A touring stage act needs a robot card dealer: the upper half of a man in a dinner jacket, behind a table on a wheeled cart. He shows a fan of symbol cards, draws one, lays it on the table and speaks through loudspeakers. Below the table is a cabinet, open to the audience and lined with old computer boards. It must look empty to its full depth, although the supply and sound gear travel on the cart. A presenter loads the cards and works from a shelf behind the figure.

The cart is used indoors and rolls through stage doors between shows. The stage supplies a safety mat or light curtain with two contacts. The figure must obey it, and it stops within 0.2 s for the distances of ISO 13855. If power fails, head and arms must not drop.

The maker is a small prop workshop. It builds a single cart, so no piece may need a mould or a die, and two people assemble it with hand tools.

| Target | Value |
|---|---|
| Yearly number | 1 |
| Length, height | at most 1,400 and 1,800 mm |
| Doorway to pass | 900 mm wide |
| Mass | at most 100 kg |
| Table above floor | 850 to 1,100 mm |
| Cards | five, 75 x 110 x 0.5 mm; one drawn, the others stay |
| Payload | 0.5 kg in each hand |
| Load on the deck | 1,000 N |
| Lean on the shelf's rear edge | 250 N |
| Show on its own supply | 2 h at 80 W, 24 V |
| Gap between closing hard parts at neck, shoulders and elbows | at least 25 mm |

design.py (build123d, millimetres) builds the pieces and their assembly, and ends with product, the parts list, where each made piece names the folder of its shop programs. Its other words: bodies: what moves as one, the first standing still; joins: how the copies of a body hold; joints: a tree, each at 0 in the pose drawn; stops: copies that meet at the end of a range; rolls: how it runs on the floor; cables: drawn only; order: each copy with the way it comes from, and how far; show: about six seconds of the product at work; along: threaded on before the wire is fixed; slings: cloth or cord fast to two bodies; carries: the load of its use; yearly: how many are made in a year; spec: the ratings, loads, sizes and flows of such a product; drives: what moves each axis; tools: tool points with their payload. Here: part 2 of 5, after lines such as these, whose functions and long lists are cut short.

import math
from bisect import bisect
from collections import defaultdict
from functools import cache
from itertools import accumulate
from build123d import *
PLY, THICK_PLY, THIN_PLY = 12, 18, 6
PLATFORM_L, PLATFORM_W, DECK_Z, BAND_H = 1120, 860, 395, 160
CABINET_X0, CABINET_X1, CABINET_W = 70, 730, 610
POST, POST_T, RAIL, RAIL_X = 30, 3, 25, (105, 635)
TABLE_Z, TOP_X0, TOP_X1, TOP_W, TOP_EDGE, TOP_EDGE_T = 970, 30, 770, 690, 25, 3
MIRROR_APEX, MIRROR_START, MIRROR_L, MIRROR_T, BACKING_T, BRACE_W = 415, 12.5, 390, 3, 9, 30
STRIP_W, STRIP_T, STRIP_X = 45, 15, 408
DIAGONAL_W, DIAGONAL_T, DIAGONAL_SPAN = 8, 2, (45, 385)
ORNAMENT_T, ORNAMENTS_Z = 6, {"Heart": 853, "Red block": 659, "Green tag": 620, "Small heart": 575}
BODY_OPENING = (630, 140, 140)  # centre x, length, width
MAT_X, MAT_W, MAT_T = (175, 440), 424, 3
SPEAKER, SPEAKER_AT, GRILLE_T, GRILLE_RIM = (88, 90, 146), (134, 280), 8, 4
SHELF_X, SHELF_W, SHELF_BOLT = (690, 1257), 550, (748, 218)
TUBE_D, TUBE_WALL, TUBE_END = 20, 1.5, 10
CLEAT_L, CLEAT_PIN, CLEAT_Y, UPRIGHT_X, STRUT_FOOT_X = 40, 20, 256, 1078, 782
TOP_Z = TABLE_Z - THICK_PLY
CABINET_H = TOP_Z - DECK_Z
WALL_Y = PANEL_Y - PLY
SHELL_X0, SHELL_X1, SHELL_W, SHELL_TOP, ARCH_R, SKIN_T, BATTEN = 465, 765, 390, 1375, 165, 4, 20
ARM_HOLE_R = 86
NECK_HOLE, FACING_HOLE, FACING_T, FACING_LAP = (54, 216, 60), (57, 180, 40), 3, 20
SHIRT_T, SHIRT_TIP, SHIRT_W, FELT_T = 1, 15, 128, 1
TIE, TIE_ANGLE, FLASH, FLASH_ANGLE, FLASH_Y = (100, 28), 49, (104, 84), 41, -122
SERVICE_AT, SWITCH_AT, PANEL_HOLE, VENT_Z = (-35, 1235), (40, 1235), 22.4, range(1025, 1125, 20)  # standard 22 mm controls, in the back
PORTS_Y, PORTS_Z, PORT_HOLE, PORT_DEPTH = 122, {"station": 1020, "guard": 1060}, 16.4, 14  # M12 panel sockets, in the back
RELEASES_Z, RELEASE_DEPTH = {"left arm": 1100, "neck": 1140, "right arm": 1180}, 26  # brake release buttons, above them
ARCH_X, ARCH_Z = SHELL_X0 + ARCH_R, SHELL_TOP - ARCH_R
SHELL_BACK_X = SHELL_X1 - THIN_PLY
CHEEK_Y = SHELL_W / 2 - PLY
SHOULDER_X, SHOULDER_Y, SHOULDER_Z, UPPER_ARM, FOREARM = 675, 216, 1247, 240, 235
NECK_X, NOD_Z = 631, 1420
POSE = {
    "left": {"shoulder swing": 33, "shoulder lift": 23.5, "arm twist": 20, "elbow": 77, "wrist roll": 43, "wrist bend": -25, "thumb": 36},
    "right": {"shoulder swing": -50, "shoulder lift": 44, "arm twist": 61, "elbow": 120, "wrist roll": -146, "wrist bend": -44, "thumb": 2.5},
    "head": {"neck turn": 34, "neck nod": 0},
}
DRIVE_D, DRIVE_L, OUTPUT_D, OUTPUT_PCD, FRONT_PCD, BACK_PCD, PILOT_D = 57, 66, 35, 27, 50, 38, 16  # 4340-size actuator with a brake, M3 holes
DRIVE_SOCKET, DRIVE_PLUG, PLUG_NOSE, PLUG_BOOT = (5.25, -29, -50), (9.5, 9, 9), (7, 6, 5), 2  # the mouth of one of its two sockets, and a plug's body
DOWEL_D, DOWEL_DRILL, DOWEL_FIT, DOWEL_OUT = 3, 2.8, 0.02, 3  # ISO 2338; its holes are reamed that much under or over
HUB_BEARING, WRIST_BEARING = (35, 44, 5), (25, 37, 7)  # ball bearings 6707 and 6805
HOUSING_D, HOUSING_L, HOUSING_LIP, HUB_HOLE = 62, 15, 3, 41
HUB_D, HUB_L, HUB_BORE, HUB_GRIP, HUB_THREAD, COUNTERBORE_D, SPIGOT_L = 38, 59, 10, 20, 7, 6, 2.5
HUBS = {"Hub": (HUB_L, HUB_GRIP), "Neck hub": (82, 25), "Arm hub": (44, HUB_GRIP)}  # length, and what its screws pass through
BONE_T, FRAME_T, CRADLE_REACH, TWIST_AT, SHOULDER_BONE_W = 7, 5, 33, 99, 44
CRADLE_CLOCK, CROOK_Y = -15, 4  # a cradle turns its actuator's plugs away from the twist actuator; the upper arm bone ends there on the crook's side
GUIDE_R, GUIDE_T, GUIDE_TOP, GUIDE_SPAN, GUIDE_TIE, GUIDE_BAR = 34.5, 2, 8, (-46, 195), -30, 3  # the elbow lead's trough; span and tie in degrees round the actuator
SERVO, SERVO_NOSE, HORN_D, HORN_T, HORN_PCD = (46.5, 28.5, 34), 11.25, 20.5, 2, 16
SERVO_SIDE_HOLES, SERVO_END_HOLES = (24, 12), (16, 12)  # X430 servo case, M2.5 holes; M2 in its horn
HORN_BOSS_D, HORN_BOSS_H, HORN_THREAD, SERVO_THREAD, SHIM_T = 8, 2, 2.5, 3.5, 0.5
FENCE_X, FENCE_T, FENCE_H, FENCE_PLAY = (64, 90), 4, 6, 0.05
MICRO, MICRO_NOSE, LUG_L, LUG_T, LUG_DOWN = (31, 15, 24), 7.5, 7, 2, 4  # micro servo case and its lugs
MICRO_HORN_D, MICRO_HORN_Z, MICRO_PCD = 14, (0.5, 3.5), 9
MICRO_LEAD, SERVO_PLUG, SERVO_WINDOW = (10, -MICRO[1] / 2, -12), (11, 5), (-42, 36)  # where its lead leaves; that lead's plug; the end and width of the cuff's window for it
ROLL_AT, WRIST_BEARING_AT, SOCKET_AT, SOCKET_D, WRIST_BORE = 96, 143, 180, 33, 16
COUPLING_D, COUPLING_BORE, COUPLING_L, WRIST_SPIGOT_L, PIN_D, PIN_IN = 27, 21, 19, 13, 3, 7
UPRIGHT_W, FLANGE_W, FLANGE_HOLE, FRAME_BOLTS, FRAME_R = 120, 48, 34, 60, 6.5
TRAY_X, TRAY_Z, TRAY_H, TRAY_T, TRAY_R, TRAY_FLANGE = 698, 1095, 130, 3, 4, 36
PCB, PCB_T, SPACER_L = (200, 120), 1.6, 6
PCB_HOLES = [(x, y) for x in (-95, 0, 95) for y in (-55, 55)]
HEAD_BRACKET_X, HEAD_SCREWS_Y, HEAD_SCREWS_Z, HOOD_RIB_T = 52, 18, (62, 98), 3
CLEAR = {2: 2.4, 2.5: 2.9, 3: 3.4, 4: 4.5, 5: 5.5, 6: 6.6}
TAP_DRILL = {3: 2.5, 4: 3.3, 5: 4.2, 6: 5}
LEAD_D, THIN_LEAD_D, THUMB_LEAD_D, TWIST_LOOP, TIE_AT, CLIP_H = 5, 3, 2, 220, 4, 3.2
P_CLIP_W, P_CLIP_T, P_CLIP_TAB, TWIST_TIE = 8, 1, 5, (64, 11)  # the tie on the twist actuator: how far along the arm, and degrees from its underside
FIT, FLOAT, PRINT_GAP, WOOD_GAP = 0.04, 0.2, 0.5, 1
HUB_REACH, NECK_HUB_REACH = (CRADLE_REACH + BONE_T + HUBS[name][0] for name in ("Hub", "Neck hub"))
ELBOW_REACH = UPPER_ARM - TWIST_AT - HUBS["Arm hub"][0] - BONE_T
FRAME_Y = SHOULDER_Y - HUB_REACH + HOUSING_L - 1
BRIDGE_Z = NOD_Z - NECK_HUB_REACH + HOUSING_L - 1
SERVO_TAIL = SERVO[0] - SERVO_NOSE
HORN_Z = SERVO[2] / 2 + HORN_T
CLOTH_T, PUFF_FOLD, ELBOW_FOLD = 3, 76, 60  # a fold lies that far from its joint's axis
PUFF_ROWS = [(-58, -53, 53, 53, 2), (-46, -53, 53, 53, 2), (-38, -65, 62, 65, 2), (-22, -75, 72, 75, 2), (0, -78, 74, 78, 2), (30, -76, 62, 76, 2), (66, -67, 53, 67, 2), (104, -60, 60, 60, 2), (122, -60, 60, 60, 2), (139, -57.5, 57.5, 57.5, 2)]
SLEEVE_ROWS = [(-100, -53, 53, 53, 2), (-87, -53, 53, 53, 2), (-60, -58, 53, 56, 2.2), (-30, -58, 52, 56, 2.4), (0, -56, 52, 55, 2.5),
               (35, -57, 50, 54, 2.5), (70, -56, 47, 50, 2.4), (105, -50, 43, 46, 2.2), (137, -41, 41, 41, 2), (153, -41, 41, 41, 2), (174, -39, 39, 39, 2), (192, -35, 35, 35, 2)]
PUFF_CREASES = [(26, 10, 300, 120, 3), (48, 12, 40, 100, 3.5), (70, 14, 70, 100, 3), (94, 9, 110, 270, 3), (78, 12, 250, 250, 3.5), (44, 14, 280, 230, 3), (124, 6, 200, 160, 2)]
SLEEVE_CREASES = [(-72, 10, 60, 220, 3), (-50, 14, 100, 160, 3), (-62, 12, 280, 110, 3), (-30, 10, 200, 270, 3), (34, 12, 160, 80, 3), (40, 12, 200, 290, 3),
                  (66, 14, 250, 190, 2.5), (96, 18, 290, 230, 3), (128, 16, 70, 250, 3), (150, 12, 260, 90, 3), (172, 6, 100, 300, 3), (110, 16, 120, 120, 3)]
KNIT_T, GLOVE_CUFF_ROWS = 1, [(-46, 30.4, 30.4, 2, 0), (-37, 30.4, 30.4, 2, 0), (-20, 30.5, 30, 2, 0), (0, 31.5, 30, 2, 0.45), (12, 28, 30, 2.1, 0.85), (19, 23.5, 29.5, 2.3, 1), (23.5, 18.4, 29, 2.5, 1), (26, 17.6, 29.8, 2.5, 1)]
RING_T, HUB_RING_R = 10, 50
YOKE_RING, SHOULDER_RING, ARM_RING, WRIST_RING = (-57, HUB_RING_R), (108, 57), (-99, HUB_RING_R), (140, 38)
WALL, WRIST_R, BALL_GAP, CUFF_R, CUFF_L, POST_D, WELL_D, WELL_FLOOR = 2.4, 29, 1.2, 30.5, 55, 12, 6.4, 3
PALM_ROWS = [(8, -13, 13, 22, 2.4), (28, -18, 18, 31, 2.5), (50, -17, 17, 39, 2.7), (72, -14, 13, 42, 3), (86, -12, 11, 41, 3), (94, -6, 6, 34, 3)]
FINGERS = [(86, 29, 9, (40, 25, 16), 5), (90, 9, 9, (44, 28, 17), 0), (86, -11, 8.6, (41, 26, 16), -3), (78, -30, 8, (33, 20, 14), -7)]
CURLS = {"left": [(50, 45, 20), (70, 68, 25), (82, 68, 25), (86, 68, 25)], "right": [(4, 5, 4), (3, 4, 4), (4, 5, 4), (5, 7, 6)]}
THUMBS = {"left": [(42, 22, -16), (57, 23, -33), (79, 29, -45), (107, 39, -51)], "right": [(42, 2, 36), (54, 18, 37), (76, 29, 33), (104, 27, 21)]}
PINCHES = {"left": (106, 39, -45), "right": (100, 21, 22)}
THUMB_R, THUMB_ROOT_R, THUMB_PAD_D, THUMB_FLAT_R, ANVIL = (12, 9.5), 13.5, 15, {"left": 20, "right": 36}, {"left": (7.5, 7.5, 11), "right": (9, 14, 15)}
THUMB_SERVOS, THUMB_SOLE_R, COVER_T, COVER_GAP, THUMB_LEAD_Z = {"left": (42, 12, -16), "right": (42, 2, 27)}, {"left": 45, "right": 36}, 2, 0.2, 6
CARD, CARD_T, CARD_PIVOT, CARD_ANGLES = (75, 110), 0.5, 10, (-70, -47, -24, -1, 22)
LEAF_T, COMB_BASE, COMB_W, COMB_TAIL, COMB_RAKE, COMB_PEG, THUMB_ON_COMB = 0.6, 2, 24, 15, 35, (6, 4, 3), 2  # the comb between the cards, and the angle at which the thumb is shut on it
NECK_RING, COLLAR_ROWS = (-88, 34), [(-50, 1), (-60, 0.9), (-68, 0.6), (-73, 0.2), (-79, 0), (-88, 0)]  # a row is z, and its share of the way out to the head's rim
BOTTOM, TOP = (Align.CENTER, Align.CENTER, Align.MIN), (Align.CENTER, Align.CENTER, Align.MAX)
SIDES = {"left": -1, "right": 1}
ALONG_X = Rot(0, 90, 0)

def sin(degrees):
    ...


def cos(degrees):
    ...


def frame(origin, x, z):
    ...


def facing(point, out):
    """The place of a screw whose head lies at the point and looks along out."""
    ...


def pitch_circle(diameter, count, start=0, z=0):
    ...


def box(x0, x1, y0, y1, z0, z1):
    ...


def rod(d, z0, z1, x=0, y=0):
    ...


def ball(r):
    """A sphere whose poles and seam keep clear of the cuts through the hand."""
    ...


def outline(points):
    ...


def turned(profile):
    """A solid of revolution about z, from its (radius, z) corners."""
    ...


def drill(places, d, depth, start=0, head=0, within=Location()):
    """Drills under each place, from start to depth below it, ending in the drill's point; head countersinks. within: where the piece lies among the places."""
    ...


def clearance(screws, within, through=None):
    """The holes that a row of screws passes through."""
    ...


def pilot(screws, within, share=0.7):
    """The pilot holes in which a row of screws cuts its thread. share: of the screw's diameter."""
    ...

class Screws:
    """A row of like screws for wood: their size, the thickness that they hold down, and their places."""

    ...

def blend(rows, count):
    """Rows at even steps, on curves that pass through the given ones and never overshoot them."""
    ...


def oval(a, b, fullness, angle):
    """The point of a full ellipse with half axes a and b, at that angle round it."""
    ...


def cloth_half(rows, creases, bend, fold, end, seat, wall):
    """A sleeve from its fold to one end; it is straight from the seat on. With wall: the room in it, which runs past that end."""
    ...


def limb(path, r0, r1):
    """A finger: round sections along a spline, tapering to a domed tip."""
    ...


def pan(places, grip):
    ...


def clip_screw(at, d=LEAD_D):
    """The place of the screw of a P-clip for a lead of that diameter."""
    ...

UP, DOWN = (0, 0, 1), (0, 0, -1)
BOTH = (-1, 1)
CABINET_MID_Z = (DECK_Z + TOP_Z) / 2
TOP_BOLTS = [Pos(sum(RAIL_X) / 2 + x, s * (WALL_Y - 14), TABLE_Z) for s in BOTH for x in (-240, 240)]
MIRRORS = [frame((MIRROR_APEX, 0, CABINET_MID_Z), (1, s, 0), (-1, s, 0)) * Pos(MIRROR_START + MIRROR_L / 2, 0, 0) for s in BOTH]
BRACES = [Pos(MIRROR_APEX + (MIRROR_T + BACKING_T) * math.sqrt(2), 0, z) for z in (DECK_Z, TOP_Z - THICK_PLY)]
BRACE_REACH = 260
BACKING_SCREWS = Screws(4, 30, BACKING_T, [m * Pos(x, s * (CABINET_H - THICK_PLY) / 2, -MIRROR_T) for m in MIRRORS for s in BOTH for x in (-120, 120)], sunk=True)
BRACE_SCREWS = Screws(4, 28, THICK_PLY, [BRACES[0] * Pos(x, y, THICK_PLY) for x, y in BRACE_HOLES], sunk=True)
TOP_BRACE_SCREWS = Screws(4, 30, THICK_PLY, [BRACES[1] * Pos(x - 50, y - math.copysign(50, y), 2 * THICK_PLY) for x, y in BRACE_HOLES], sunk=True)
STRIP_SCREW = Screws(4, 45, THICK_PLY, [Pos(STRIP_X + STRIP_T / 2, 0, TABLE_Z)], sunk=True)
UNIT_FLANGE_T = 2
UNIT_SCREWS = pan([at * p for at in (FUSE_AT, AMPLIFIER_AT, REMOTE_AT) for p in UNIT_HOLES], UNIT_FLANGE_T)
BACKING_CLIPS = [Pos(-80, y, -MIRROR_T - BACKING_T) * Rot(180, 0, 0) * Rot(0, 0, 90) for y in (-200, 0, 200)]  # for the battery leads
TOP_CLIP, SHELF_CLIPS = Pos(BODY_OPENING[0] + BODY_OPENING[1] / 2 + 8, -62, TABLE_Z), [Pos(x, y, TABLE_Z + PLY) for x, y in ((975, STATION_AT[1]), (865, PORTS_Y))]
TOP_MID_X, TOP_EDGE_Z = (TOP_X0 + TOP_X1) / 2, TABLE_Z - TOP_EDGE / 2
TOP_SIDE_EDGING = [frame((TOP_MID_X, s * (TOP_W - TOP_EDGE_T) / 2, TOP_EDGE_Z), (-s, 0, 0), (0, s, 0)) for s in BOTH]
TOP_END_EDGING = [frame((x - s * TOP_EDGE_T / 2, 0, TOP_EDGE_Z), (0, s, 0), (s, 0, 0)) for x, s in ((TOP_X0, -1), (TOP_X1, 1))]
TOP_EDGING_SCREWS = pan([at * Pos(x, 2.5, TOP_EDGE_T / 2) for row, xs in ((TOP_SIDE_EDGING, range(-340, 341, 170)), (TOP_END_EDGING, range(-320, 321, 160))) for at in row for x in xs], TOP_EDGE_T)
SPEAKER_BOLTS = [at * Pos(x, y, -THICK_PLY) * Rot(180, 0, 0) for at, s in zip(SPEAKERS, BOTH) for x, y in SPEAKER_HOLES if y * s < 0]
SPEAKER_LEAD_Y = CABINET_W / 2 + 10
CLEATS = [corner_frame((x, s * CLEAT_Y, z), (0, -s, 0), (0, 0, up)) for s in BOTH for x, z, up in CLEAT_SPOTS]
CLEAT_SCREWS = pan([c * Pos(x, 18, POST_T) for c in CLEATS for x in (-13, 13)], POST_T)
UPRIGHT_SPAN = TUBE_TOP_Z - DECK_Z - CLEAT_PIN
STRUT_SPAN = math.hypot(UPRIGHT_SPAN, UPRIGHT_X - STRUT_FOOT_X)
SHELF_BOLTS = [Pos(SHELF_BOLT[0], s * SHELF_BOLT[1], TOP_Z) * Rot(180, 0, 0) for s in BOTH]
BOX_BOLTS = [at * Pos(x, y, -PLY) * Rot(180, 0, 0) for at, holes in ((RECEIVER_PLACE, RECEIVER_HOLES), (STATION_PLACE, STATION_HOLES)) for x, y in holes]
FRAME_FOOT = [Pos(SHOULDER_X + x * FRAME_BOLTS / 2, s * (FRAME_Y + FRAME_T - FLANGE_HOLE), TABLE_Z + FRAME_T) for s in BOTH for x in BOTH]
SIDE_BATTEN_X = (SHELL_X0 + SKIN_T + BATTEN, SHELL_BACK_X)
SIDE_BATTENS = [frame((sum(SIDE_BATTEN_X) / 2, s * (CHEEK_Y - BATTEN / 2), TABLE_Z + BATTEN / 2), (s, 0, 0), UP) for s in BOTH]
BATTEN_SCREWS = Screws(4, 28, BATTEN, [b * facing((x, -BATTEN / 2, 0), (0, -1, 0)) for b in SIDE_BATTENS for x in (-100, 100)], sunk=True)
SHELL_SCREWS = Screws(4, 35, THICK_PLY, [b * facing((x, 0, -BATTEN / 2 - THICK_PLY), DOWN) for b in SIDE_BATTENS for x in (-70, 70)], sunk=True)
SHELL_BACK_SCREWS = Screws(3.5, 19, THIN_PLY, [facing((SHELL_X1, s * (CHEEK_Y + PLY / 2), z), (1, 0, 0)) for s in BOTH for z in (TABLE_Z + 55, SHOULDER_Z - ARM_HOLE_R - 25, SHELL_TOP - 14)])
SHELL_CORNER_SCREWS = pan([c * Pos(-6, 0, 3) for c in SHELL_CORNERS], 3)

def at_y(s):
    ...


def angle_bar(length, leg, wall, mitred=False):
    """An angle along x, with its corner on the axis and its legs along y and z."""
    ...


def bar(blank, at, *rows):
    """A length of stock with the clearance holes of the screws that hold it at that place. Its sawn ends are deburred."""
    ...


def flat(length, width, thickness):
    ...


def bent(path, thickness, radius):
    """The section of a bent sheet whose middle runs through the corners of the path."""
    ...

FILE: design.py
def make_chamber_floor():
    """It stops short of the mirrors, and its notch locates the centre strip."""
    side, notch = WALL_Y - WOOD_GAP, STRIP_W / 2 + WOOD_GAP
    half = [(CABINET_X0 + POST + WOOD_GAP, side), (MIRROR_APEX + 264, side), (MIRROR_APEX + 264, 266), (MIRROR_APEX + notch - 2, notch), (STRIP_X - 4, notch)]
    with BuildPart() as part:
        with BuildSketch(Plane.XY.offset(DECK_Z)) as plan:
            add(outline([*[(x, -y) for x, y in half], *half[::-1]]))
            fillet(plan.vertices().filter_by(lambda v: abs(v.X - half[-1][0]) < 0.1), 4)
        extrude(amount=THIN_PLY)
    return part.part


def make_diagonal():
    with BuildPart() as part:
        Box(DIAGONAL_SPAN[1] - DIAGONAL_SPAN[0], DIAGONAL_W, DIAGONAL_T)
    return part.part


def make_mirror():
    with BuildPart() as part:
        Box(MIRROR_L, CABINET_H - 2, MIRROR_T, align=TOP)
    return part.part


def make_mirror_backing():
    """The left one carries the battery fuse and the remote receiver; the right one has the amplifier in the fuse's place."""
    with BuildPart() as part:
        with Locations((0, 0, -MIRROR_T)):
            Box(MIRROR_L, CABINET_H, BACKING_T, align=TOP)
        clearance(BACKING_SCREWS.where(at_y(1)), MIRRORS[1])
        drill(UNIT_SCREWS.where(at_y(-1)).places, 2.4, BACKING_T + UNIT_FLANGE_T + 1, within=MIRRORS[0])
        drill([clip_screw(at) for at in BACKING_CLIPS], 2.4, BACKING_T + 2 * P_CLIP_T + 1)
    return part.part


def mirror_brace(at):
    """A right-angled V that sets both mirrors at 45 degrees to the side walls."""
    inner = BRACE_W * math.sqrt(2)
    with BuildPart() as part:
        with BuildSketch() as plan:
            Polygon((0, 0), (BRACE_REACH, -BRACE_REACH), (BRACE_REACH, inner - BRACE_REACH), (inner, 0), (BRACE_REACH, BRACE_REACH - inner), (BRACE_REACH, BRACE_REACH), align=None)
            fillet(plan.vertices().filter_by(lambda v: abs(v.Y) < 0.1), 10)
        extrude(amount=THICK_PLY)
        pilot(BACKING_SCREWS.where(lambda p: abs(p.Z - at.position.Z) < THICK_PLY), at)
    return part.part


def make_lower_brace():
    with BuildPart() as part:
        add(mirror_brace(BRACES[0]))
        clearance(BRACE_SCREWS, BRACES[0])
    return part.part


def make_upper_brace():
    with BuildPart() as part:
        add(mirror_brace(BRACES[1]))
        pilot(TOP_BRACE_SCREWS, BRACES[1])
    return part.part


STRIP_AT = Pos(STRIP_X + STRIP_T / 2, 0, CABINET_MID_Z)


def make_centre_strip():
    with BuildPart() as part:
        Box(STRIP_T, STRIP_W, CABINET_H)
        pilot(STRIP_SCREW, STRIP_AT)
    return part.part


def ornament(points, radius):
    with BuildPart() as part:
        with BuildSketch() as shape:
            Polygon(*points, align=None)
            fillet(shape.vertices(), radius)
        extrude(amount=ORNAMENT_T)
    return part.part


def heart(size):
    return ornament([(size * x, size * y) for x, y in ((0, -32), (31, 6), (24, 27), (8, 27), (0, 20), (-8, 27), (-24, 27), (-31, 6))], 7 * size)


def make_heart():
    return heart(1)


def make_small_heart():
    return heart(0.5)


def make_red_block():
    return ornament([(-21, -16), (21, -16), (21, 16), (-21, 16)], 2)


def make_green_tag():
    """It wraps round the red block, higher on one side."""
    return ornament([(-46, -14), (-10, -22), (32, -18), (50, 4), (46, 30), (23, 30), (23, 21), (-23, 21), (-23, 64), (-31, 62), (-35, 28)], 3)


def make_top():
    with BuildPart() as part:
        with BuildSketch(Plane.XY.offset(TOP_Z)):
            with Locations((TOP_MID_X, 0)):
                Rectangle(TOP_X1 - TOP_X0 - 2 * TOP_EDGE_T, TOP_W - 2 * TOP_EDGE_T)
            with Locations((BODY_OPENING[0], 0)):
                RectangleRounded(*BODY_OPENING[1:], 30, mode=Mode.SUBTRACT)
            with Locations(*[(SPEAKER_AT[0] + 6, s * SPEAKER_LEAD_Y) for s in BOTH]):
                SlotOverall(20, 8, mode=Mode.SUBTRACT)
        extrude(amount=THICK_PLY)
        drill(TOP_BOLTS, CLEAR[6], THICK_PLY + 1, head=13.5)
        drill([*FRAME_FOOT, *SHELF_BOLTS], CLEAR[6], THICK_PLY + FRAME_T + 1)
        drill(SPEAKER_BOLTS, CLEAR[5], THICK_PLY + 1)
        for row in (TOP_BRACE_SCREWS, STRIP_SCREW, SHELL_SCREWS):
            clearance(row, Location())
        pilot(TOP_EDGING_SCREWS, Location())
        pilot(pan([clip_screw(TOP_CLIP)], 2 * P_CLIP_T), Location())
    return part.part


def make_top_side_edging():
    return bar(flat(TOP_X1 - TOP_X0, TOP_EDGE, TOP_EDGE_T), TOP_SIDE_EDGING[0], TOP_EDGING_SCREWS)


def make_top_end_edging():
    return bar(flat(TOP_W - 2 * TOP_EDGE_T, TOP_EDGE, TOP_EDGE_T), TOP_END_EDGING[0], TOP_EDGING_SCREWS)


def make_mat():
    with BuildPart() as part:
        with BuildSketch():
            RectangleRounded(MAT_X[1] - MAT_X[0], MAT_W, 8)
        extrude(amount=MAT_T)
    return part.part


def make_shelf():
    """Its two ears lie on the top, on either side of the shell."""
    with BuildPart() as part:
        with BuildSketch(Plane.XY.offset(TABLE_Z)):
            with Locations((sum(SHELF_X) / 2, 0)):
                RectangleRounded(SHELF_X[1] - SHELF_X[0], SHELF_W, 8)
            with Locations((SHELL_X1 + 5, 0)):
                RectangleRounded(200, SHELL_W + 4, 5, align=(Align.MAX, Align.CENTER), mode=Mode.SUBTRACT)
        extrude(amount=PLY)
        drill(SHELF_BOLTS, CLEAR[6], THICK_PLY + PLY + 1)
        drill(BOX_BOLTS, CLEAR[4], PLY + 1)
        pilot(CLEAT_SCREWS.where(lambda p: p.Z > TOP_Z), Location())
        pilot(pan(map(clip_screw, SHELF_CLIPS), 2 * P_CLIP_T), Location())
    return part.part


def make_cleat():
    with BuildPart() as part:
        add(bar(angle_bar(CLEAT_L, POST, POST_T), CLEATS[0], CLEAT_SCREWS))
        drill([facing((0, 0, CLEAT_PIN), (0, -1, 0))], CLEAR[6], POST_T + 1)
    return part.part


def stay(span):
    with BuildPart() as part:
        with BuildSketch(Plane.YZ):
            Circle(TUBE_D / 2)
            Circle(TUBE_D / 2 - TUBE_WALL, mode=Mode.SUBTRACT)
        extrude(amount=span / 2 + TUBE_END, both=True)
        with Locations((-span / 2, 0), (span / 2, 0)):
            Hole(CLEAR[6] / 2)
    return part.part


def make_shelf_upright():
    return stay(UPRIGHT_SPAN)


def make_shelf_strut():
    return stay(STRUT_SPAN)


# ---------------------------------------------------------------- jacket shell

def cheek(s):
    r, top = ARCH_R - SKIN_T, SHELL_TOP - SKIN_T
    with BuildPart() as part:
        with BuildSketch(Plane.XZ.offset(-s * (CHEEK_Y + PLY / 2))) as side:
            Polygon((ARCH_X - r, TABLE_Z), (SHELL_BACK_X, TABLE_Z), (SHELL_BACK_X, top), (ARCH_X - r, top), align=None)
            fillet(side.vertices().group_by(Axis.Y)[-1].sort_by(Axis.X)[0], r)
            with Locations((SHOULDER_X + 100, SHOULDER_Z)):
                SlotCenterToCenter(200, 2 * ARM_HOLE_R, mode=Mode.SUBTRACT)
        extrude(amount=PLY / 2, both=True)
        for row in (BATTEN_SCREWS, SHELL_BACK_SCREWS, SHELL_CORNER_SCREWS):
            pilot(row.where(at_y(s)), Location())
    return part.part


def make_left_cheek():
    return cheek(-1)


def make_right_cheek():
    return cheek(1)


def across_arch(angle):
    """The plane that looks squarely at the arch, that far round it from the front: x runs up the shell."""
    return Plane((ARCH_X, 0, ARCH_Z), x_dir=(sin(angle), 0, cos(angle)), z_dir=(-cos(angle), 0, sin(angle)))


def arch_band(r, thickness, z0, angle, x1=None, width=SHELL_W):
    """A sheet that rises from z0, bends round the arch at radius r by the angle, and may run on to x1."""
    with BuildSketch(Plane.XZ) as section:
        with BuildLine():
            middle = r + thickness / 2
            Line((ARCH_X - middle, z0), (ARCH_X - middle, ARCH_Z))
            bend = CenterArc((ARCH_X, ARCH_Z), middle, 180, -angle)
            if x1:
                Line(bend @ 1, (x1, ARCH_Z + middle))
        trace(line_width=thickness)
    return extrude(section.sketch, amount=width / 2, both=True)


def neck_opening(angle, width, corner, middle):
    """What is cut out for the neck from a sheet whose middle lies at that radius. It is open to the rear."""
    lean = corner / 10
    with BuildSketch(across_arch(angle + lean)) as plan:
        with Locations((-middle * sin(lean), 0)):
            RectangleRounded(400, width, corner, align=(Align.MIN, Align.CENTER))
    return extrude(plan.sketch, amount=300, mode=Mode.PRIVATE)


def make_skin():
    with BuildPart() as part:
        add(arch_band(ARCH_R - SKIN_T, SKIN_T, TABLE_Z, 90, SHELL_BACK_X))
        add(neck_opening(*NECK_HOLE, ARCH_R - SKIN_T / 2), mode=Mode.SUBTRACT)
    return part.part


FACING_R, FACING_W, FACING_ANGLE = ARCH_R - SKIN_T - FACING_T, NECK_HOLE[1] + 2 * FACING_LAP, NECK_HOLE[0] - round(math.degrees(FACING_LAP / ARCH_R))


def make_neck_facing():
    """Felt, glued under the skin round the neck. Its free edge folds away under a finger."""
    with BuildPart() as part:
        add(arch_band(FACING_R, FACING_T, TABLE_Z, 90, SHELL_BACK_X, FACING_W))
        add([box(-500, 0, -FACING_W, FACING_W, -500, 500).moved(across_arch(FACING_ANGLE).location), neck_opening(*FACING_HOLE, FACING_R + FACING_T / 2)], mode=Mode.SUBTRACT)
    return part.part


SHIRT_RISE = ARCH_Z - TABLE_Z - SHIRT_TIP
SHIRT_L = SHIRT_RISE + math.radians(NECK_HOLE[0]) * (ARCH_R + SHIRT_T / 2)
SHIRT_OUTLINE = [(0, -1.5), (SHIRT_L, -SHIRT_W / 2), (SHIRT_L, SHIRT_W / 2), (0, 1.5)]
TIE_OUTLINE = [(a * TIE[1] / 2, b * TIE[0] / 2) for a, b in ((-1, -1), (1, -1), (0.4, -0.16), (0.55, 0), (0.4, 0.16), (1, 1), (-1, 1), (-0.4, 0.16), (-0.55, 0), (-0.4, -0.16))]
FLASH_OUTLINE = [(FLASH[1] / 2 * k * cos(18 * i), FLASH[0] / 2 * k * sin(18 * i)) for i, k in enumerate((1, 0.9) * 10)]


def make_shirt():
    r, view = ARCH_R + SHIRT_T / 2, NECK_HOLE[0] / 2
    edge = []
    for k in (-0.2, *range(1, 14)):
        s = SHIRT_L * k / 12 - SHIRT_RISE
        u = r * sin(math.degrees(s / r) - view) if s > 0 else s * cos(view) - r * sin(view)
        edge.append((u, SHIRT_OUTLINE[3][1] + (SHIRT_W / 2 - SHIRT_OUTLINE[3][1]) * k / 12))
    with BuildPart() as part:
        add(arch_band(ARCH_R, SHIRT_T, TABLE_Z + SHIRT_TIP, NECK_HOLE[0]))
        with BuildSketch(across_arch(view)):
            with BuildLine():
                left, right = Spline(*edge), Spline(*[(u, -y) for u, y in edge])
                Line(left @ 0, right @ 0)
                Line(left @ 1, right @ 1)
            make_face()
        extrude(amount=300, mode=Mode.INTERSECT)
    return part.part


def felt_patch(points, r, angle, y=0):
    middle = r + FELT_T / 2
    with BuildPart() as part:
        add(arch_band(r, FELT_T, TABLE_Z, 90))
        with BuildSketch(across_arch(angle)):
            add(outline([(middle * math.sin(s / middle), v - y) for s, v in points]))
        extrude(amount=300, dir=across_arch(angle).z_dir, mode=Mode.INTERSECT)
    return part.part


def make_bow_tie():
    return felt_patch(TIE_OUTLINE, ARCH_R + SHIRT_T, TIE_ANGLE)


def make_pocket_flash():
    return felt_patch(FLASH_OUTLINE, ARCH_R, FLASH_ANGLE, -FLASH_Y)


def make_side_batten():
    with BuildPart() as part:
        Box(SIDE_BATTEN_X[1] - SIDE_BATTEN_X[0], BATTEN, BATTEN)
        clearance(BATTEN_SCREWS.where(at_y(1)), SIDE_BATTENS[1])
        pilot(SHELL_SCREWS.where(at_y(1)), SIDE_BATTENS[1])
    return part.part


def make_cross_batten():
    with BuildPart() as part:
        Box(2 * CHEEK_Y, BATTEN, BATTEN)
    return part.part


def make_shell_back():
    with BuildPart() as part:
        with BuildSketch(Plane.YZ.offset(SHELL_BACK_X)):
            with Locations((0, (TABLE_Z + SHELL_TOP) / 2)):
                Rectangle(SHELL_W, SHELL_TOP - TABLE_Z)
            with Locations(*[(0, z) for z in VENT_Z]):
                SlotOverall(200, 8, mode=Mode.SUBTRACT)
            with Locations(SERVICE_AT, SWITCH_AT, *[(PORTS_Y, z) for z in RELEASES_Z.values()]):
                Circle(PANEL_HOLE / 2, mode=Mode.SUBTRACT)
            with Locations(*[(PORTS_Y, z) for z in PORTS_Z.values()]):
                Circle(PORT_HOLE / 2, mode=Mode.SUBTRACT)
        extrude(amount=THIN_PLY)
        clearance(SHELL_BACK_SCREWS, Location())
    return part.part


# ---------------------------------------------------------------- the figure's skeleton
# A turning joint lies along x and a bending joint along z, with the parent link toward -x.

DRIVE_Z = DRIVE_L / 2
CRADLE_Z = (-DRIVE_Z - BONE_T, -DRIVE_Z)
SHOULDER_BONE_Z = (DRIVE_Z, DRIVE_Z + BONE_T)
FOREARM_BONE_Z = (SERVO[1] / 2, SERVO[1] / 2 + 9)
OUTPUT_HOLES, FRONT_HOLES, BACK_HOLES = pitch_circle(OUTPUT_PCD, 6), pitch_circle(FRONT_PCD, 6, 30), pitch_circle(BACK_PCD, 4, 45)
CLOCKING_PIN, HUB_END_HOLES = Rot(0, 0, 30) * Pos(OUTPUT_PCD / 2, 0), pitch_circle(OUTPUT_PCD, 6, 30)[1:]
OUTPUT_DOWELS, FRONT_DOWELS, BACK_DOWELS = pitch_circle(OUTPUT_PCD, 3, 30)[:2], pitch_circle(FRONT_PCD, 2), [Pos(BACK_PCD / 2, 0), Pos(-OUTPUT_PCD / 2, 0)]
HORN_HOLES = pitch_circle(HORN_PCD, 4)
SERVO_SIDE_PLACES = [facing((-4 - x, SERVO[1] / 2, z * SERVO_SIDE_HOLES[1] / 2), (0, 1, 0)) for x in (0, SERVO_SIDE_HOLES[0]) for z in BOTH]
SERVO_END_PLACES = [facing((-SERVO_TAIL, y * SERVO_END_HOLES[0] / 2, z * SERVO_END_HOLES[1] / 2), (-1, 0, 0)) for y in BOTH for z in BOTH]
ROLL_SERVO = frame((ROLL_AT - HORN_Z, 0, 0), (0, 1, 0), (1, 0, 0))
SOCKET_L, CUP_FLOOR, TUBE_AT, PIN_AT = FOREARM - SERVO_TAIL - SOCKET_AT, 3, ROLL_AT + COUPLING_L, SOCKET_AT + PIN_IN
SEAT_AT = TWIST_AT - 1 + HOUSING_L
# The P-clips of an arm, each on its bone: the lift's lead behind the cradle and the twist's lead on the upper arm bone, both on a spacer, and the elbow's lead under the forearm bone.
LIFT_CLIP = Pos(-21, 2, CRADLE_Z[0] - SPACER_L) * Rot(0, 180, 0)
UPPER_ARM_CLIP = Pos(-64, -HUB_D / 2 - 3.5, CRADLE_Z[1] + SPACER_L)
FOREARM_CLIP = frame((41, -6, FOREARM_BONE_Z[0]), (0, 1, 0), (0, 0, -1))
GUIDE_SCREWS = [Pos(-41, y, CRADLE_Z[1] + GUIDE_T) for y in (-14, -1)]
LEAD_Z_IN_ARM = DRIVE_Z + DRIVE_SOCKET[2] - DRIVE_PLUG[2] / 2
GUIDE_TIE_AT = Rot(0, 0, GUIDE_TIE) * frame((GUIDE_R + GUIDE_T / 2, 0, LEAD_Z_IN_ARM), (0, 0, 1), (0, 1, 0))


def lifted(places, z):
    return [p * Pos(0, 0, z) for p in places]


def ream(places, depth, tight, blind=False, within=Location()):
    """Holes for dowels: tight where the dowel is pressed in, easy where it slides."""
    d = DOWEL_D - DOWEL_FIT if tight else DOWEL_D + DOWEL_FIT
    drill(places, DOWEL_DRILL if blind else d, depth + 1.5 * blind + 0.5, within=within)
    if blind:
        add([rod(d, -depth, 0).moved(within.inverse() * p) for p in places], mode=Mode.SUBTRACT)


def spigot():
    """Pilots a bone in the actuator's output."""
    r, tip = (PILOT_D - FIT) / 2, DRIVE_Z - SPIGOT_L
    return turned([(0, tip), (r - 0.5, tip), (r, tip + 0.5), (r, DRIVE_Z), (0, DRIVE_Z)])


def housing_profile():
    """Its lip pilots on the actuator's case; its bore seats the 6707 bearing, with room below so that it does not fight the actuator's own."""
    seat, width = (HUB_BEARING[1] + FIT) / 2, HUB_BEARING[2] + FLOAT
    case, outer, end = (DRIVE_D + FIT) / 2, HOUSING_D / 2, HOUSING_L
    return [(seat + 0.3, end), (seat, end - 0.3), (seat, end - width), (HUB_HOLE / 2, end - width), (HUB_HOLE / 2, 0), (case, 0), (case, 0.5 - HOUSING_LIP), (case + 0.5, -HOUSING_LIP),
            (outer - 0.5, -HOUSING_LIP), (outer, 0.5 - HOUSING_LIP), (outer, end - 0.5), (outer - 0.5, end)]

def make_bearing_housing():
    with BuildPart() as part:
        add(turned(housing_profile()))
        drill(lifted(FRONT_HOLES, HOUSING_L), CLEAR[3], HOUSING_L + 0.5)
        ream(lifted(FRONT_DOWELS, HOUSING_L), HOUSING_L, tight=True)
    return part.part


def hub_profile(length):
    """Screwed to the actuator's output, it runs in the 6707 bearing and carries the next cradle on its spigot."""
    journal, outer, pilot_r, shoulder, end = (HUB_BEARING[0] - FIT) / 2, HUB_D / 2, (PILOT_D - FIT) / 2, HOUSING_L - 1, length + SPIGOT_L
    return [(journal - 0.5, 0), (journal, 0.5), (journal, shoulder), (outer, shoulder), (outer, length - 0.5), (outer - 0.5, length), (pilot_r, length), (pilot_r, end - 0.5), (pilot_r - 0.5, end), (HUB_BORE / 2, end), (HUB_BORE / 2, 0)]


def hub_dowels(length):
    return [CLOCKING_PIN * Rot(180, 0, 0), CLOCKING_PIN * Pos(0, 0, length)]


def turned_hub(length, grip):
    with BuildPart() as part:
        add(turned(hub_profile(length)))
        with Locations(*lifted(OUTPUT_HOLES, length)):
            CounterBoreHole(CLEAR[3] / 2, COUNTERBORE_D / 2, length - grip)
        drill(lifted(HUB_END_HOLES, length), TAP_DRILL[3], HUB_THREAD + 3)
        add([rod(3, length - HUB_THREAD, length).moved(p) for p in HUB_END_HOLES], mode=Mode.SUBTRACT)  # M3
        ream(hub_dowels(length), BONE_T, tight=True, blind=True)
    return part.part


def make_hub():
    return turned_hub(*HUBS["Hub"])


def make_neck_hub():
    """Long enough to leave 25 between the nodding chin and the bridge."""
    return turned_hub(*HUBS["Neck hub"])


def make_arm_hub():
    """Short enough to leave 32 between the upper arm bone's foot and the forearm when the elbow is folded."""
    return turned_hub(*HUBS["Arm hub"])


def cradle(reach, clock, crook, taps):
    """Holds an actuator by its back, turned by clock, on a dowel and a diamond pin, and stands on a hub. Its plate ends at crook on the +y side."""
    foot, half = -reach - BONE_T, HUB_D / 2
    side = [(0, crook), (-reach, crook), (-reach, half)] if crook < half else [(0, half)]
    with BuildPart() as part:
        with BuildSketch(Plane.XY.offset(CRADLE_Z[0])) as plan:
            Polygon((foot, -half), (0, -half), *side, (foot, half), align=None)
            Circle(BACK_PCD / 2 + 5)
            fillet(plan.vertices().filter_by(lambda v: foot + 1 < v.X < 0 and abs(v.Y) > 1 and (v.X > 1 - reach or v.Y < half - 1)), 9)
        extrude(amount=BONE_T)
        add(box(foot, -reach, -half, half, CRADLE_Z[1], half))
        drill([Rot(0, 0, clock) * p for p in lifted(BACK_HOLES, CRADLE_Z[1])], CLEAR[3], BONE_T + 1)
        ream([Rot(0, 0, clock) * p for p in lifted(BACK_DOWELS, CRADLE_Z[1])], BONE_T, tight=True)
        drill([Pos(p.position.X, p.position.Y, CRADLE_Z[1]) for p in taps], 3, BONE_T + 1)  # M3
        end = Pos(-reach, 0, 0) * ALONG_X
        drill([end * p for p in HUB_END_HOLES], CLEAR[3], BONE_T + 1)
        ream([end * CLOCKING_PIN], BONE_T, tight=False)
        drill([end], PILOT_D, BONE_T + 1)
    return part.part


def make_cradle():
    return cradle(CRADLE_REACH, CRADLE_CLOCK, HUB_D / 2, [clip_screw(LIFT_CLIP)])


def make_upper_arm_bone():
    """Cut away on the crook's side, so that the roll servo passes it with room for a finger."""
    return cradle(ELBOW_REACH, 0, CROOK_Y, [clip_screw(UPPER_ARM_CLIP), *GUIDE_SCREWS])


def make_elbow_guide():
    """A trough round the elbow's actuator, in which the lead's loop rolls. The lead is tied to the bar in its window."""
    (start, end), z, inner, outer = GUIDE_SPAN, CRADLE_Z[1], DRIVE_D / 2 + 0.3, GUIDE_R + GUIDE_T
    with BuildPart() as part:
        with BuildSketch(Plane.XZ.rotated((0, 0, start))):
            Polygon((inner, z), (outer, z), (outer, GUIDE_TOP), (GUIDE_R, GUIDE_TOP), (GUIDE_R, z + GUIDE_T), (inner, z + GUIDE_T), align=None)
        revolve(axis=Axis.Z, revolution_arc=end - start)
        add(box(GUIDE_SCREWS[0].position.X - 5, -DRIVE_D / 2 - 2, -HUB_D / 2, CROOK_Y, z, z + GUIDE_T))
        with Locations(GUIDE_TIE_AT):
            Box(GUIDE_BAR + 6, 4 * GUIDE_T, 5, mode=Mode.SUBTRACT)
            Cylinder(GUIDE_BAR / 2, 8)
        drill(GUIDE_SCREWS, CLEAR[3], GUIDE_T + 1)
    return part.part


def seat_outline():
    """The end of the shoulder bone: round where the housing sits, and drawn in to the plate's width, away from the folded forearm."""
    (z0, z1), r, half = SHOULDER_BONE_Z, HOUSING_D / 2, SHOULDER_BONE_W / 2
    touch = math.degrees(math.atan2(z0, half) - math.acos(r / math.hypot(half, z0)))
    edge = [(r * cos(touch), r * sin(touch)), (half, z0), (half, z1)]
    return Face(Wire.make_circle(r)) + outline([*edge, *[(-y, z) for y, z in edge[::-1]]])


def make_shoulder_bone():
    """From the lift actuator's output to the twist actuator's housing. It is slim where it passes the arm hole's edge, and stays 25 from it."""
    (z0, z1), face = SHOULDER_BONE_Z, Pos(SEAT_AT + FRAME_T, 0, 0) * ALONG_X
    with BuildPart() as part:
        with BuildSketch(Plane.XY.offset(z0)):
            Rectangle(SEAT_AT, SHOULDER_BONE_W, align=(Align.MIN, Align.CENTER))
            Circle(SHOULDER_BONE_W / 2)
        extrude(amount=BONE_T)
        add(spigot())
        with BuildSketch(Plane.YZ.offset(SEAT_AT)):
            add(seat_outline())
            Circle(HUB_HOLE / 2, mode=Mode.SUBTRACT)
        extrude(amount=FRAME_T)
        drill([face * p for p in FRONT_HOLES], CLEAR[3], FRAME_T + 1)
        ream([face * p for p in FRONT_DOWELS], FRAME_T, tight=False)
        drill(lifted(OUTPUT_HOLES, z1), CLEAR[3], BONE_T + 0.5)
        ream(lifted([CLOCKING_PIN], z1), BONE_T, tight=True)
    return part.part


def make_forearm_bone():
    """From the elbow's output it steps in to the roll servo, which sits against a fence on the side away from the crook, and ends in the seat of the 6805 bearing."""
    (z0, z1), top, end = FOREARM_BONE_Z, DRIVE_Z + BONE_T, WRIST_BEARING_AT + WRIST_BEARING[2]
    riser, (x0, x1), tail = (33, 45), FENCE_X, -SERVO_TAIL - FENCE_PLAY
    back, crook = tail - FENCE_T, SERVO_NOSE
    with BuildPart() as part:
        with BuildSketch(Plane.XY.offset(z0)) as plan:
            Polygon((0, -17), (x0 - 6, back), (x1 + 6, back), (end - 16, -z1), (end, -z1), (end, z1), (end - 11, z1), (x1 + 16, crook), (x0 - 6, crook), (36, 2), (0, 14), align=None)
            Circle(HUB_D / 2)
            fillet(plan.vertices().filter_by(lambda v: 0 < v.X < end - 1), 9)
        extrude(amount=top - z0)
        add([box(-30, riser[0], -50, 50, z0, DRIVE_Z), box(riser[1], end, -50, 50, z1, top)], mode=Mode.SUBTRACT)
        add([spigot(), box(x0, x1, back, tail, z0 - FENCE_H, z0)])
        add(box(WRIST_BEARING_AT - 2, end, -z1, z1, -z1, z0))
        seat = (WRIST_BEARING[1] + FIT) / 2
        add(turned([(0, -10), (seat - 1.5, -10), (seat - 1.5, -WRIST_BEARING[2]), (seat, -WRIST_BEARING[2]), (seat, -0.3), (seat + 0.3, 0), (0, 0)]).moved(Pos(end, 0, 0) * ALONG_X) - box(0, WRIST_BEARING_AT - 2, -40, 40, -40, 40), mode=Mode.SUBTRACT)
        drill(lifted(OUTPUT_HOLES, top), CLEAR[3], BONE_T + 0.5)
        ream(lifted([CLOCKING_PIN], top), BONE_T, tight=True)
        drill([ROLL_SERVO * p * Pos(0, 0, z1 - z0) for p in SERVO_SIDE_PLACES], CLEAR[2.5], z1 - z0 + 1)
        drill([clip_screw(FOREARM_CLIP, THIN_LEAD_D)], 3, 2 * P_CLIP_T + z1 - z0)  # M3
    return part.part


def cup_profile(d, bore, length):
    """A cup that takes a spigot of the wrist tube, with its mouth at z = 0."""
    r, floor = d / 2, length - CUP_FLOOR
    return [(bore / 2 + 0.5, 0), (bore / 2, 0.5), (bore / 2, floor), (0, floor), (0, length), (r - 0.5, length), (r, length - 0.5), (r, 0.5), (r - 0.5, 0)]


def pin_hole(z):
    drill([facing((SOCKET_D, 0, z), (1, 0, 0))], PIN_D, 2 * SOCKET_D)


def make_roll_coupling():
    """Piloted on the boss of the roll servo's horn, screwed to it through its floor, and pinned on the wrist tube."""
    with BuildPart() as part:
        add(turned(cup_profile(COUPLING_D, COUPLING_BORE, COUPLING_L)))
        drill(lifted(HORN_HOLES, COUPLING_L), CLEAR[2], CUP_FLOOR + 1)
        drill([Pos(0, 0, COUPLING_L)], HORN_BOSS_D, CUP_FLOOR + 1)
        pin_hole(PIN_IN)
    return part.part


def wrist_tube_profile():
    """A spigot at each end; between them it is relieved up to the seat of the 6805 bearing."""
    r, seat, neck = WRIST_BEARING[0] / 2, WRIST_BEARING_AT - TUBE_AT, SOCKET_AT - TUBE_AT
    near, journal, shoulder, end = (COUPLING_BORE - FIT) / 2, r - FIT / 2, seat + WRIST_BEARING[2], neck + WRIST_SPIGOT_L
    return [(near - 0.5, -WRIST_SPIGOT_L), (near, 0.5 - WRIST_SPIGOT_L), (near, 0.5), (r - 0.3, 0.5), (r - 0.3, seat - 1), (journal, seat), (journal, shoulder), (r + 1.5, shoulder),
            (r + 1.5, neck), (journal, neck), (journal, end - 0.5), (journal - 0.5, end), (WRIST_BORE / 2, end), (WRIST_BORE / 2, -WRIST_SPIGOT_L)]


def make_wrist_tube():
    with BuildPart() as part:
        add(turned(wrist_tube_profile()))
        pin_hole(-PIN_IN)
        pin_hole(SOCKET_AT + PIN_IN - TUBE_AT)
    return part.part


SOCKET_PLACE = Pos(SOCKET_AT - FOREARM, 0, 0) * ALONG_X


def make_wrist_socket():
    """Screwed to the bend servo's end, and pinned on the wrist tube."""
    with BuildPart() as part:
        add(turned(cup_profile(SOCKET_D, WRIST_BEARING[0], SOCKET_L)))
        drill(lifted(SERVO_END_PLACES, CUP_FLOOR), CLEAR[2.5], CUP_FLOOR + 1, within=SOCKET_PLACE)
        pin_hole(PIN_IN)
        drill(CUFF_SCREWS, 3, 11, within=SOCKET_PLACE)  # M3
    return part.part


def make_horn_shim():
    """Between the hand and the servo's idler. Its thickness is chosen to fit the hand as printed."""
    with BuildPart() as part:
        with BuildSketch():
            Circle(HORN_D / 2 + 1)
            with Locations(*HORN_HOLES):
                Circle(CLEAR[2] / 2, mode=Mode.SUBTRACT)
        extrude(amount=SHIM_T)
    return part.part


UPRIGHTS = [frame((SHOULDER_X, s * FRAME_Y, TABLE_Z), (s, 0, 0), UP) for s in BOTH]
UPRIGHT_H = BRIDGE_Z - TABLE_Z
BRIDGE_BOLTS = [p * Pos(0, 0, UPRIGHT_H) for p in FRAME_FOOT]
TRAY_BOLTS = [facing((SHOULDER_X, s * (FRAME_Y + FRAME_T), TRAY_Z + z), (0, s, 0)) for s in BOTH for z in (-45, 45)]
SHOULDERS = {side: frame((SHOULDER_X, s * SHOULDER_Y, SHOULDER_Z), (0, s, 0), (0, 0, s)) for side, s in SIDES.items()}
NECK = frame((NECK_X, 0, NOD_Z), UP, (0, -1, 0))
HEAD_ON_NOD = frame((0, 0, 0), (0, -1, 0), (1, 0, 0))
PCB_AT = frame((TRAY_X + SPACER_L, 0, TRAY_Z), (0, 1, 0), (1, 0, 0))
LEAD_HOLE_D, GROMMET_BORE, ARM_LEAD_AT, NECK_LEAD_R = 18, 9, (33, 34), 66  # the holes pass an actuator's angled plug


def housing_holes(joint, reach, within):
    """The holes of a frame plate that carries a turning joint."""
    face = joint * Pos(HOUSING_L - 1 - reach + FRAME_T, 0, 0) * ALONG_X
    drill([face], HUB_HOLE, FRAME_T + 1, within=within)
    drill([face * p for p in FRONT_HOLES], CLEAR[3], FRAME_T + 1, within=within)
    ream([face * p for p in FRONT_DOWELS], FRAME_T, tight=False, within=within)


def make_frame_upright():
    t, inner = FRAME_T / 2, FRAME_T - FLANGE_W
    with BuildPart() as part:
        extrude(Plane.YZ * bent([(inner, t), (t, t), (t, UPRIGHT_H - t), (inner, UPRIGHT_H - t)], FRAME_T, FRAME_R), amount=UPRIGHT_W / 2, both=True)
        housing_holes(SHOULDERS["right"], HUB_REACH, UPRIGHTS[1])
        drill([facing((s * ARM_LEAD_AT[0], FRAME_T, SHOULDER_Z - TABLE_Z + ARM_LEAD_AT[1]), (0, 1, 0)) for s in BOTH], LEAD_HOLE_D, FRAME_T + 1)
        drill([*FRAME_FOOT[2:], *BRIDGE_BOLTS[2:]], CLEAR[6], 2 * FRAME_T + 1, within=UPRIGHTS[1])
        drill(TRAY_BOLTS[2:], CLEAR[4], FRAME_T + 1, within=UPRIGHTS[1])
    return part.part


BRIDGE_AT = Pos(NECK_X, 0, BRIDGE_Z)


def make_bridge():
    front, rear = -HOUSING_D / 2 - 4, SHOULDER_X + UPRIGHT_W / 2 - NECK_X
    with BuildPart() as part:
        with BuildSketch() as plan:
            Polygon((front, -45), (rear - UPRIGHT_W, 8 - FRAME_Y), (rear, 8 - FRAME_Y), (rear, FRAME_Y - 8), (rear - UPRIGHT_W, FRAME_Y - 8), (front, 45), align=None)
            fillet(plan.vertices(), 8)
            with Locations((NECK_LEAD_R, 0)):
                Circle(LEAD_HOLE_D / 2, mode=Mode.SUBTRACT)
        extrude(amount=FRAME_T)
        housing_holes(NECK, NECK_HUB_REACH, BRIDGE_AT)
        drill(BRIDGE_BOLTS, CLEAR[6], FRAME_T + 1, within=BRIDGE_AT)
    return part.part


TRAY_AT = Pos(TRAY_X, 0, TRAY_Z)
TRAY_CLIP = frame((TRAY_X - TRAY_T, 28, TRAY_Z + 40), DOWN, (-1, 0, 0))


def make_tray():
    """Braces the uprights and carries the controller."""
    t, y = TRAY_T / 2, FRAME_Y - TRAY_T / 2
    with BuildPart() as part:
        extrude(bent([(-TRAY_FLANGE, -y), (-t, -y), (-t, y), (-TRAY_FLANGE, y)], TRAY_T, TRAY_R), amount=TRAY_H / 2, both=True)
        drill(TRAY_BOLTS, CLEAR[4], FRAME_T + TRAY_T + 1, within=TRAY_AT)
        drill([PCB_AT * Pos(x, y) for x, y in PCB_HOLES], 3, SPACER_L + TRAY_T + 1, within=TRAY_AT)  # M3
        drill([clip_screw(TRAY_CLIP)], 3, 2 * P_CLIP_T + TRAY_T + 1, within=TRAY_AT)  # M3
    return part.part


HEAD_FLANGE_Z, HEAD_FLANGE_Y = (HEAD_SCREWS_Z[0] - 12, HEAD_SCREWS_Z[1] + 12), HEAD_SCREWS_Y + 10


def make_head_bracket():
    """From the nod actuator's output up into the hood."""
    t, y = FRAME_T / 2, -DRIVE_Z - FRAME_T / 2
    (z0, z1), x = HEAD_FLANGE_Z, HEAD_BRACKET_X
    with BuildPart() as part:
        extrude(Plane.XY.offset(-30) * bent([(-30, y), (x - t, y), (x - t, HEAD_FLANGE_Y)], FRAME_T, FRAME_R), amount=z1 + 30, dir=UP)
        with BuildSketch(Plane.XZ) as side:
            Polygon((-17, 0), (17, 0), (26, z0), (x + 5, z0), (x + 5, z1), (14, z1), (-12, 40), align=None)
            Circle(HUB_D / 2 + 2)
            fillet(side.vertices().filter_by(lambda v: v.X < x), 6)
        extrude(amount=50, both=True, mode=Mode.INTERSECT)
        drill(lifted(OUTPUT_HOLES, DRIVE_Z + FRAME_T), CLEAR[3], FRAME_T + 1, within=HEAD_ON_NOD)
        ream(lifted(OUTPUT_DOWELS, DRIVE_Z + FRAME_T), FRAME_T, tight=True, within=HEAD_ON_NOD)
        drill(HOOD_SCREWS, 4, FRAME_T + 1)
    return part.part


def make_controller():
    with BuildPart() as part:
        with BuildSketch():
            Rectangle(*PCB)
            with Locations(*PCB_HOLES):
                Circle(1.6, mode=Mode.SUBTRACT)
        extrude(amount=PCB_T)
    return part.part


# ---------------------------------------------------------------- sleeves, hands and head

def foam_ring(radius, opening, lead, x=0):
    """Pushed over the skeleton along its z. The slot on its -y side, at x, passes a lead that lies that far out."""
    with BuildPart() as part:
        with BuildSketch():
            Circle(radius)
            add(opening, mode=Mode.SUBTRACT)
            SlotCenterPoint((x, -lead / 2), (x, -lead), 2 * LEAD_D, mode=Mode.SUBTRACT)
        extrude(amount=RING_T)
    return part.part


def make_hub_ring():
    return foam_ring(HUB_RING_R, Circle(HUB_D / 2), ON_HUB)


def make_arm_ring():
    """It sits on the upper arm bone's foot."""
    return foam_ring(ARM_RING[1], Pos(-HUB_D / 2, 0) * Rectangle(HUB_D / 2 - CRADLE_Z[0], HUB_D, align=(Align.MIN, Align.CENTER)), *PAST_FOOT)


def make_shoulder_ring():
    return foam_ring(SHOULDER_RING[1], Rot(0, 0, 90) * seat_outline(), TWIST_LEAD_R)


def make_wrist_ring():
    return foam_ring(WRIST_RING[1], Rectangle(2 * FOREARM_BONE_Z[1], 2 * FOREARM_BONE_Z[1]), WRIST_LEAD_R)


def make_neck_ring():
    return foam_ring(NECK_RING[1], Circle(HUB_D / 2), ON_HUB)


ON_HUB, TWIST_LEAD_R, WRIST_LEAD_R, PAST_FOOT = (HUB_D + LEAD_D) / 2, 44, 27, (24, 21)


def cloth(rows, creases, bend, fold, near, far):
    """A padded cloth tube as it lies over a bent joint, from the ring before the joint to the one after it. Under it, the hard parts leave room for a finger at both ends of the range."""
    with BuildPart() as part:
        for wall, mode in ((0, Mode.ADD), (CLOTH_T, Mode.SUBTRACT)):
            for end, seat in ((-1, -near[0] - RING_T), (1, far[0])):
                add(cloth_half(rows, creases, bend, fold, end, seat, wall), mode=mode)
    return part.part


def make_left_puff():
    return cloth(PUFF_ROWS, PUFF_CREASES, POSE["left"]["shoulder lift"], PUFF_FOLD, YOKE_RING, SHOULDER_RING)


def make_right_puff():
    return cloth(PUFF_ROWS, PUFF_CREASES, POSE["right"]["shoulder lift"], PUFF_FOLD, YOKE_RING, SHOULDER_RING)


def make_left_sleeve():
    return cloth(SLEEVE_ROWS, SLEEVE_CREASES, POSE["left"]["elbow"], ELBOW_FOLD, ARM_RING, WRIST_RING)


def make_right_sleeve():
    return cloth(SLEEVE_ROWS, SLEEVE_CREASES, POSE["right"]["elbow"], ELBOW_FOLD, ARM_RING, WRIST_RING)


def closed_curve(points):
    return Wire(Edge.make_spline(points, periodic=True, parameters=list(range(len(points) + 1))))


def glove_cuff(bend):
    """Knitted cloth over the wrist's joint, from under the sleeve to the heel of the hand."""
    with BuildPart() as part:
        for wall, past, mode in ((KNIT_T, 0, Mode.ADD), (0, 0.1, Mode.SUBTRACT)):
            rows = blend(GLOVE_CUFF_ROWS, 20)
            rows[0][0], rows[-1][0] = rows[0][0] - past, rows[-1][0] + past
            add(Solid.make_loft([closed_curve([Vector(x, *oval(y + wall, z + wall, n, a)) for a in range(0, 360, 20)]).moved(Rot(0, 0, share * bend)) for x, y, z, n, share in rows]), mode=mode)
    return part.part


def make_left_glove_cuff():
    return glove_cuff(POSE["left"]["wrist bend"])


def make_right_glove_cuff():
    return glove_cuff(POSE["right"]["wrist bend"])


CUFF_SCREWS = [facing((PIN_AT - FOREARM, s * (SOCKET_D / 2 + 4.5), 0), (0, s, 0)) for s in (-1, 1)]
PLUG_WAY_Y, PLUG_WAY_Z = ([middle + s * (size / 2 + PRINT_GAP) for s in BOTH] for middle, size in zip((0, THUMB_LEAD_Z), SERVO_PLUG))


def make_cuff():
    """The glove's cuff, about the wrist's centre. Its nose is the middle band of the wrist's ball, with a slit that passes the thumb's plug and in which its lead swings.
    Through the window behind it, a finger reaches the bend servo's sockets."""
    with BuildPart() as part:
        for wall, mode in ((0, Mode.ADD), (WALL, Mode.SUBTRACT)):
            with BuildSketch():
                with BuildLine():
                    r = WRIST_R - wall
                    Polyline((r, 0), (-CUFF_L, 0), (-CUFF_L, CUFF_R - wall), (-36, CUFF_R - wall), (-16, r - 0.5), (r * cos(100), r * sin(100)))
                    CenterArc((0, 0), r, 0, 100)
                make_face()
            revolve(axis=Axis.X, mode=mode)
        with BuildSketch(Plane.XY.offset(HORN_Z - 0.8), Plane.XY.offset(-HORN_Z + 0.8 - 20)):
            Circle(23.5)
            add(outline([(0, 0), (60 * cos(122), 60 * sin(122)), (60, 60), (60, -60), (60 * cos(122), -60 * sin(122))]))
        extrude(amount=20, mode=Mode.SUBTRACT)
        with BuildSketch(Plane.XY.offset(-HORN_Z + 0.8)):
            RectangleRounded(-SERVO_WINDOW[0], SERVO_WINDOW[1], 8, align=(Align.MAX, Align.CENTER))
        extrude(amount=-20, mode=Mode.SUBTRACT)
        add(box(10, WRIST_R + 1, -WRIST_R, WRIST_R, *PLUG_WAY_Z), mode=Mode.SUBTRACT)
        add([box(-CUFF_L, PIN_AT - FOREARM + 6, s * SOCKET_D / 2, s * (CUFF_R - 1), -5.5, 5.5) for s in (-1, 1)])
        with Locations(*CUFF_SCREWS):
            add(turned([(0, -6), (1.7, -6), (1.7, 0), (WELL_D / 2, 0), (WELL_D / 2, 15), (0, 15)]), mode=Mode.SUBTRACT)
    return part.part


HAND_SCREWS = [turn * p for turn in (Rot(0, 0, 0), Rot(180, 0, 0)) for p in lifted(HORN_HOLES, HORN_Z + 3) if p.position.X > -1]
HORN_SIDE = {"left": Rot(180, 0, 0), "right": Location()}  # the bend servo's horn lies on the thumb's side
THUMB_AXES = {"left": frame(THUMB_SERVOS["left"], (0, 0, 1), (0, 1, 0)), "right": Pos(*THUMB_SERVOS["right"])}
ANVILS = {"left": facing(PINCHES["left"], DOWN), "right": facing(PINCHES["right"], (0, 1, 0))}
COMB_H = COMB_BASE + (len(CARD_ANGLES) - 1) * LEAF_T
COMB_AT = frame(PINCHES["right"], (1, 0, 0), (0, 1, 0)) * Pos(0, 0, -COMB_H) * Rot(0, 0, -sum(CARD_ANGLES) / len(CARD_ANGLES))
CARD_SEATS = [Pos(0, 0, COMB_BASE + k * (CARD_T + LEAF_T)) * Rot(0, 0, sum(CARD_ANGLES) / len(CARD_ANGLES) - angle) for k, angle in enumerate(CARD_ANGLES)]
MICRO_TAIL, THUMB_Z = MICRO[0] - MICRO_NOSE, COVER_T + PRINT_GAP
LUG_HOLES = [Pos(x, 0, 0) for x in (-MICRO_NOSE - LUG_L / 2, MICRO_TAIL + LUG_L / 2)]
COVER_SCREWS = Screws(2.2, 13, WELL_FLOOR + LUG_T, lifted(LUG_HOLES, WELL_FLOOR - LUG_DOWN))
RESIN_PILOT = 0.8  # resin wants a wider pilot hole than wood
MICRO_HORN_HOLES = pitch_circle(MICRO_PCD, 2, z=MICRO_HORN_Z[1])


def palm(rows, count):
    rings = [[Vector(x, (y0 + y1) / 2 + y, z) for y, z in (oval((y1 - y0) / 2, w, n, a) for a in range(180, 540, 20))] for x, y0, y1, w, n in blend(rows, count)]
    return Solid.make_loft([closed_curve(points) for points in rings])


@cache
def glove(side):
    """The solid hand without its thumb, with the flat boss on which the thumb shuts. The right one's carries the card comb."""
    s, (r0, r1, height), boss = SIDES[side], ANVIL[side], COMB_AT if side == "right" else ANVILS[side]
    with BuildPart() as part:
        add(palm(PALM_ROWS, 12))
        for (x, z, r, bones, spread), curl in zip(FINGERS, CURLS[side]):
            path = [(x - 30, 0, s * z * 0.85), (x - 4, 0, s * z)]
            for length, angle in zip(bones, accumulate(curl)):
                px, py, pz = path[-1]
                path.append((px + length * cos(angle), py + length * sin(angle), pz + s * length * sin(spread)))
            add(limb(path, r + 0.8, r - 1.6))
        add([ball(WRIST_R), turned([(0, 0), (r0, 0), (r1, -height), (0, -height)]).moved(boss)])
    return part.part


def round_micro(ends, sides, z0, z1):
    """A box that stands out from the micro servo's case by that much."""
    return box(-MICRO_NOSE - ends, MICRO_TAIL + ends, -MICRO[1] / 2 - sides, MICRO[1] / 2 + sides, z0, z1)


def thumb_room(side):
    """What the thumb's root sweeps as it opens, about its own axis."""
    x, y, _ = (THUMB_AXES[side].inverse() * Pos(*THUMBS[side][1])).position
    r = THUMB_ROOT_R + 1
    return rod(2 * r, COVER_T, 30).fuse(box(0, 40, -r, 40, COVER_T, 30), box(-r, 40, 0, 40, COVER_T, 30)).moved(Rot(0, 0, math.degrees(math.atan2(y, x))))


def well(d, head):
    """A screw's hole, with a well for its head above z = 0."""
    return turned([(0, -WELL_FLOOR - 1), (d / 2, -WELL_FLOOR - 1), (d / 2, 0), (head / 2, 0), (head / 2, 25), (0, 25)])
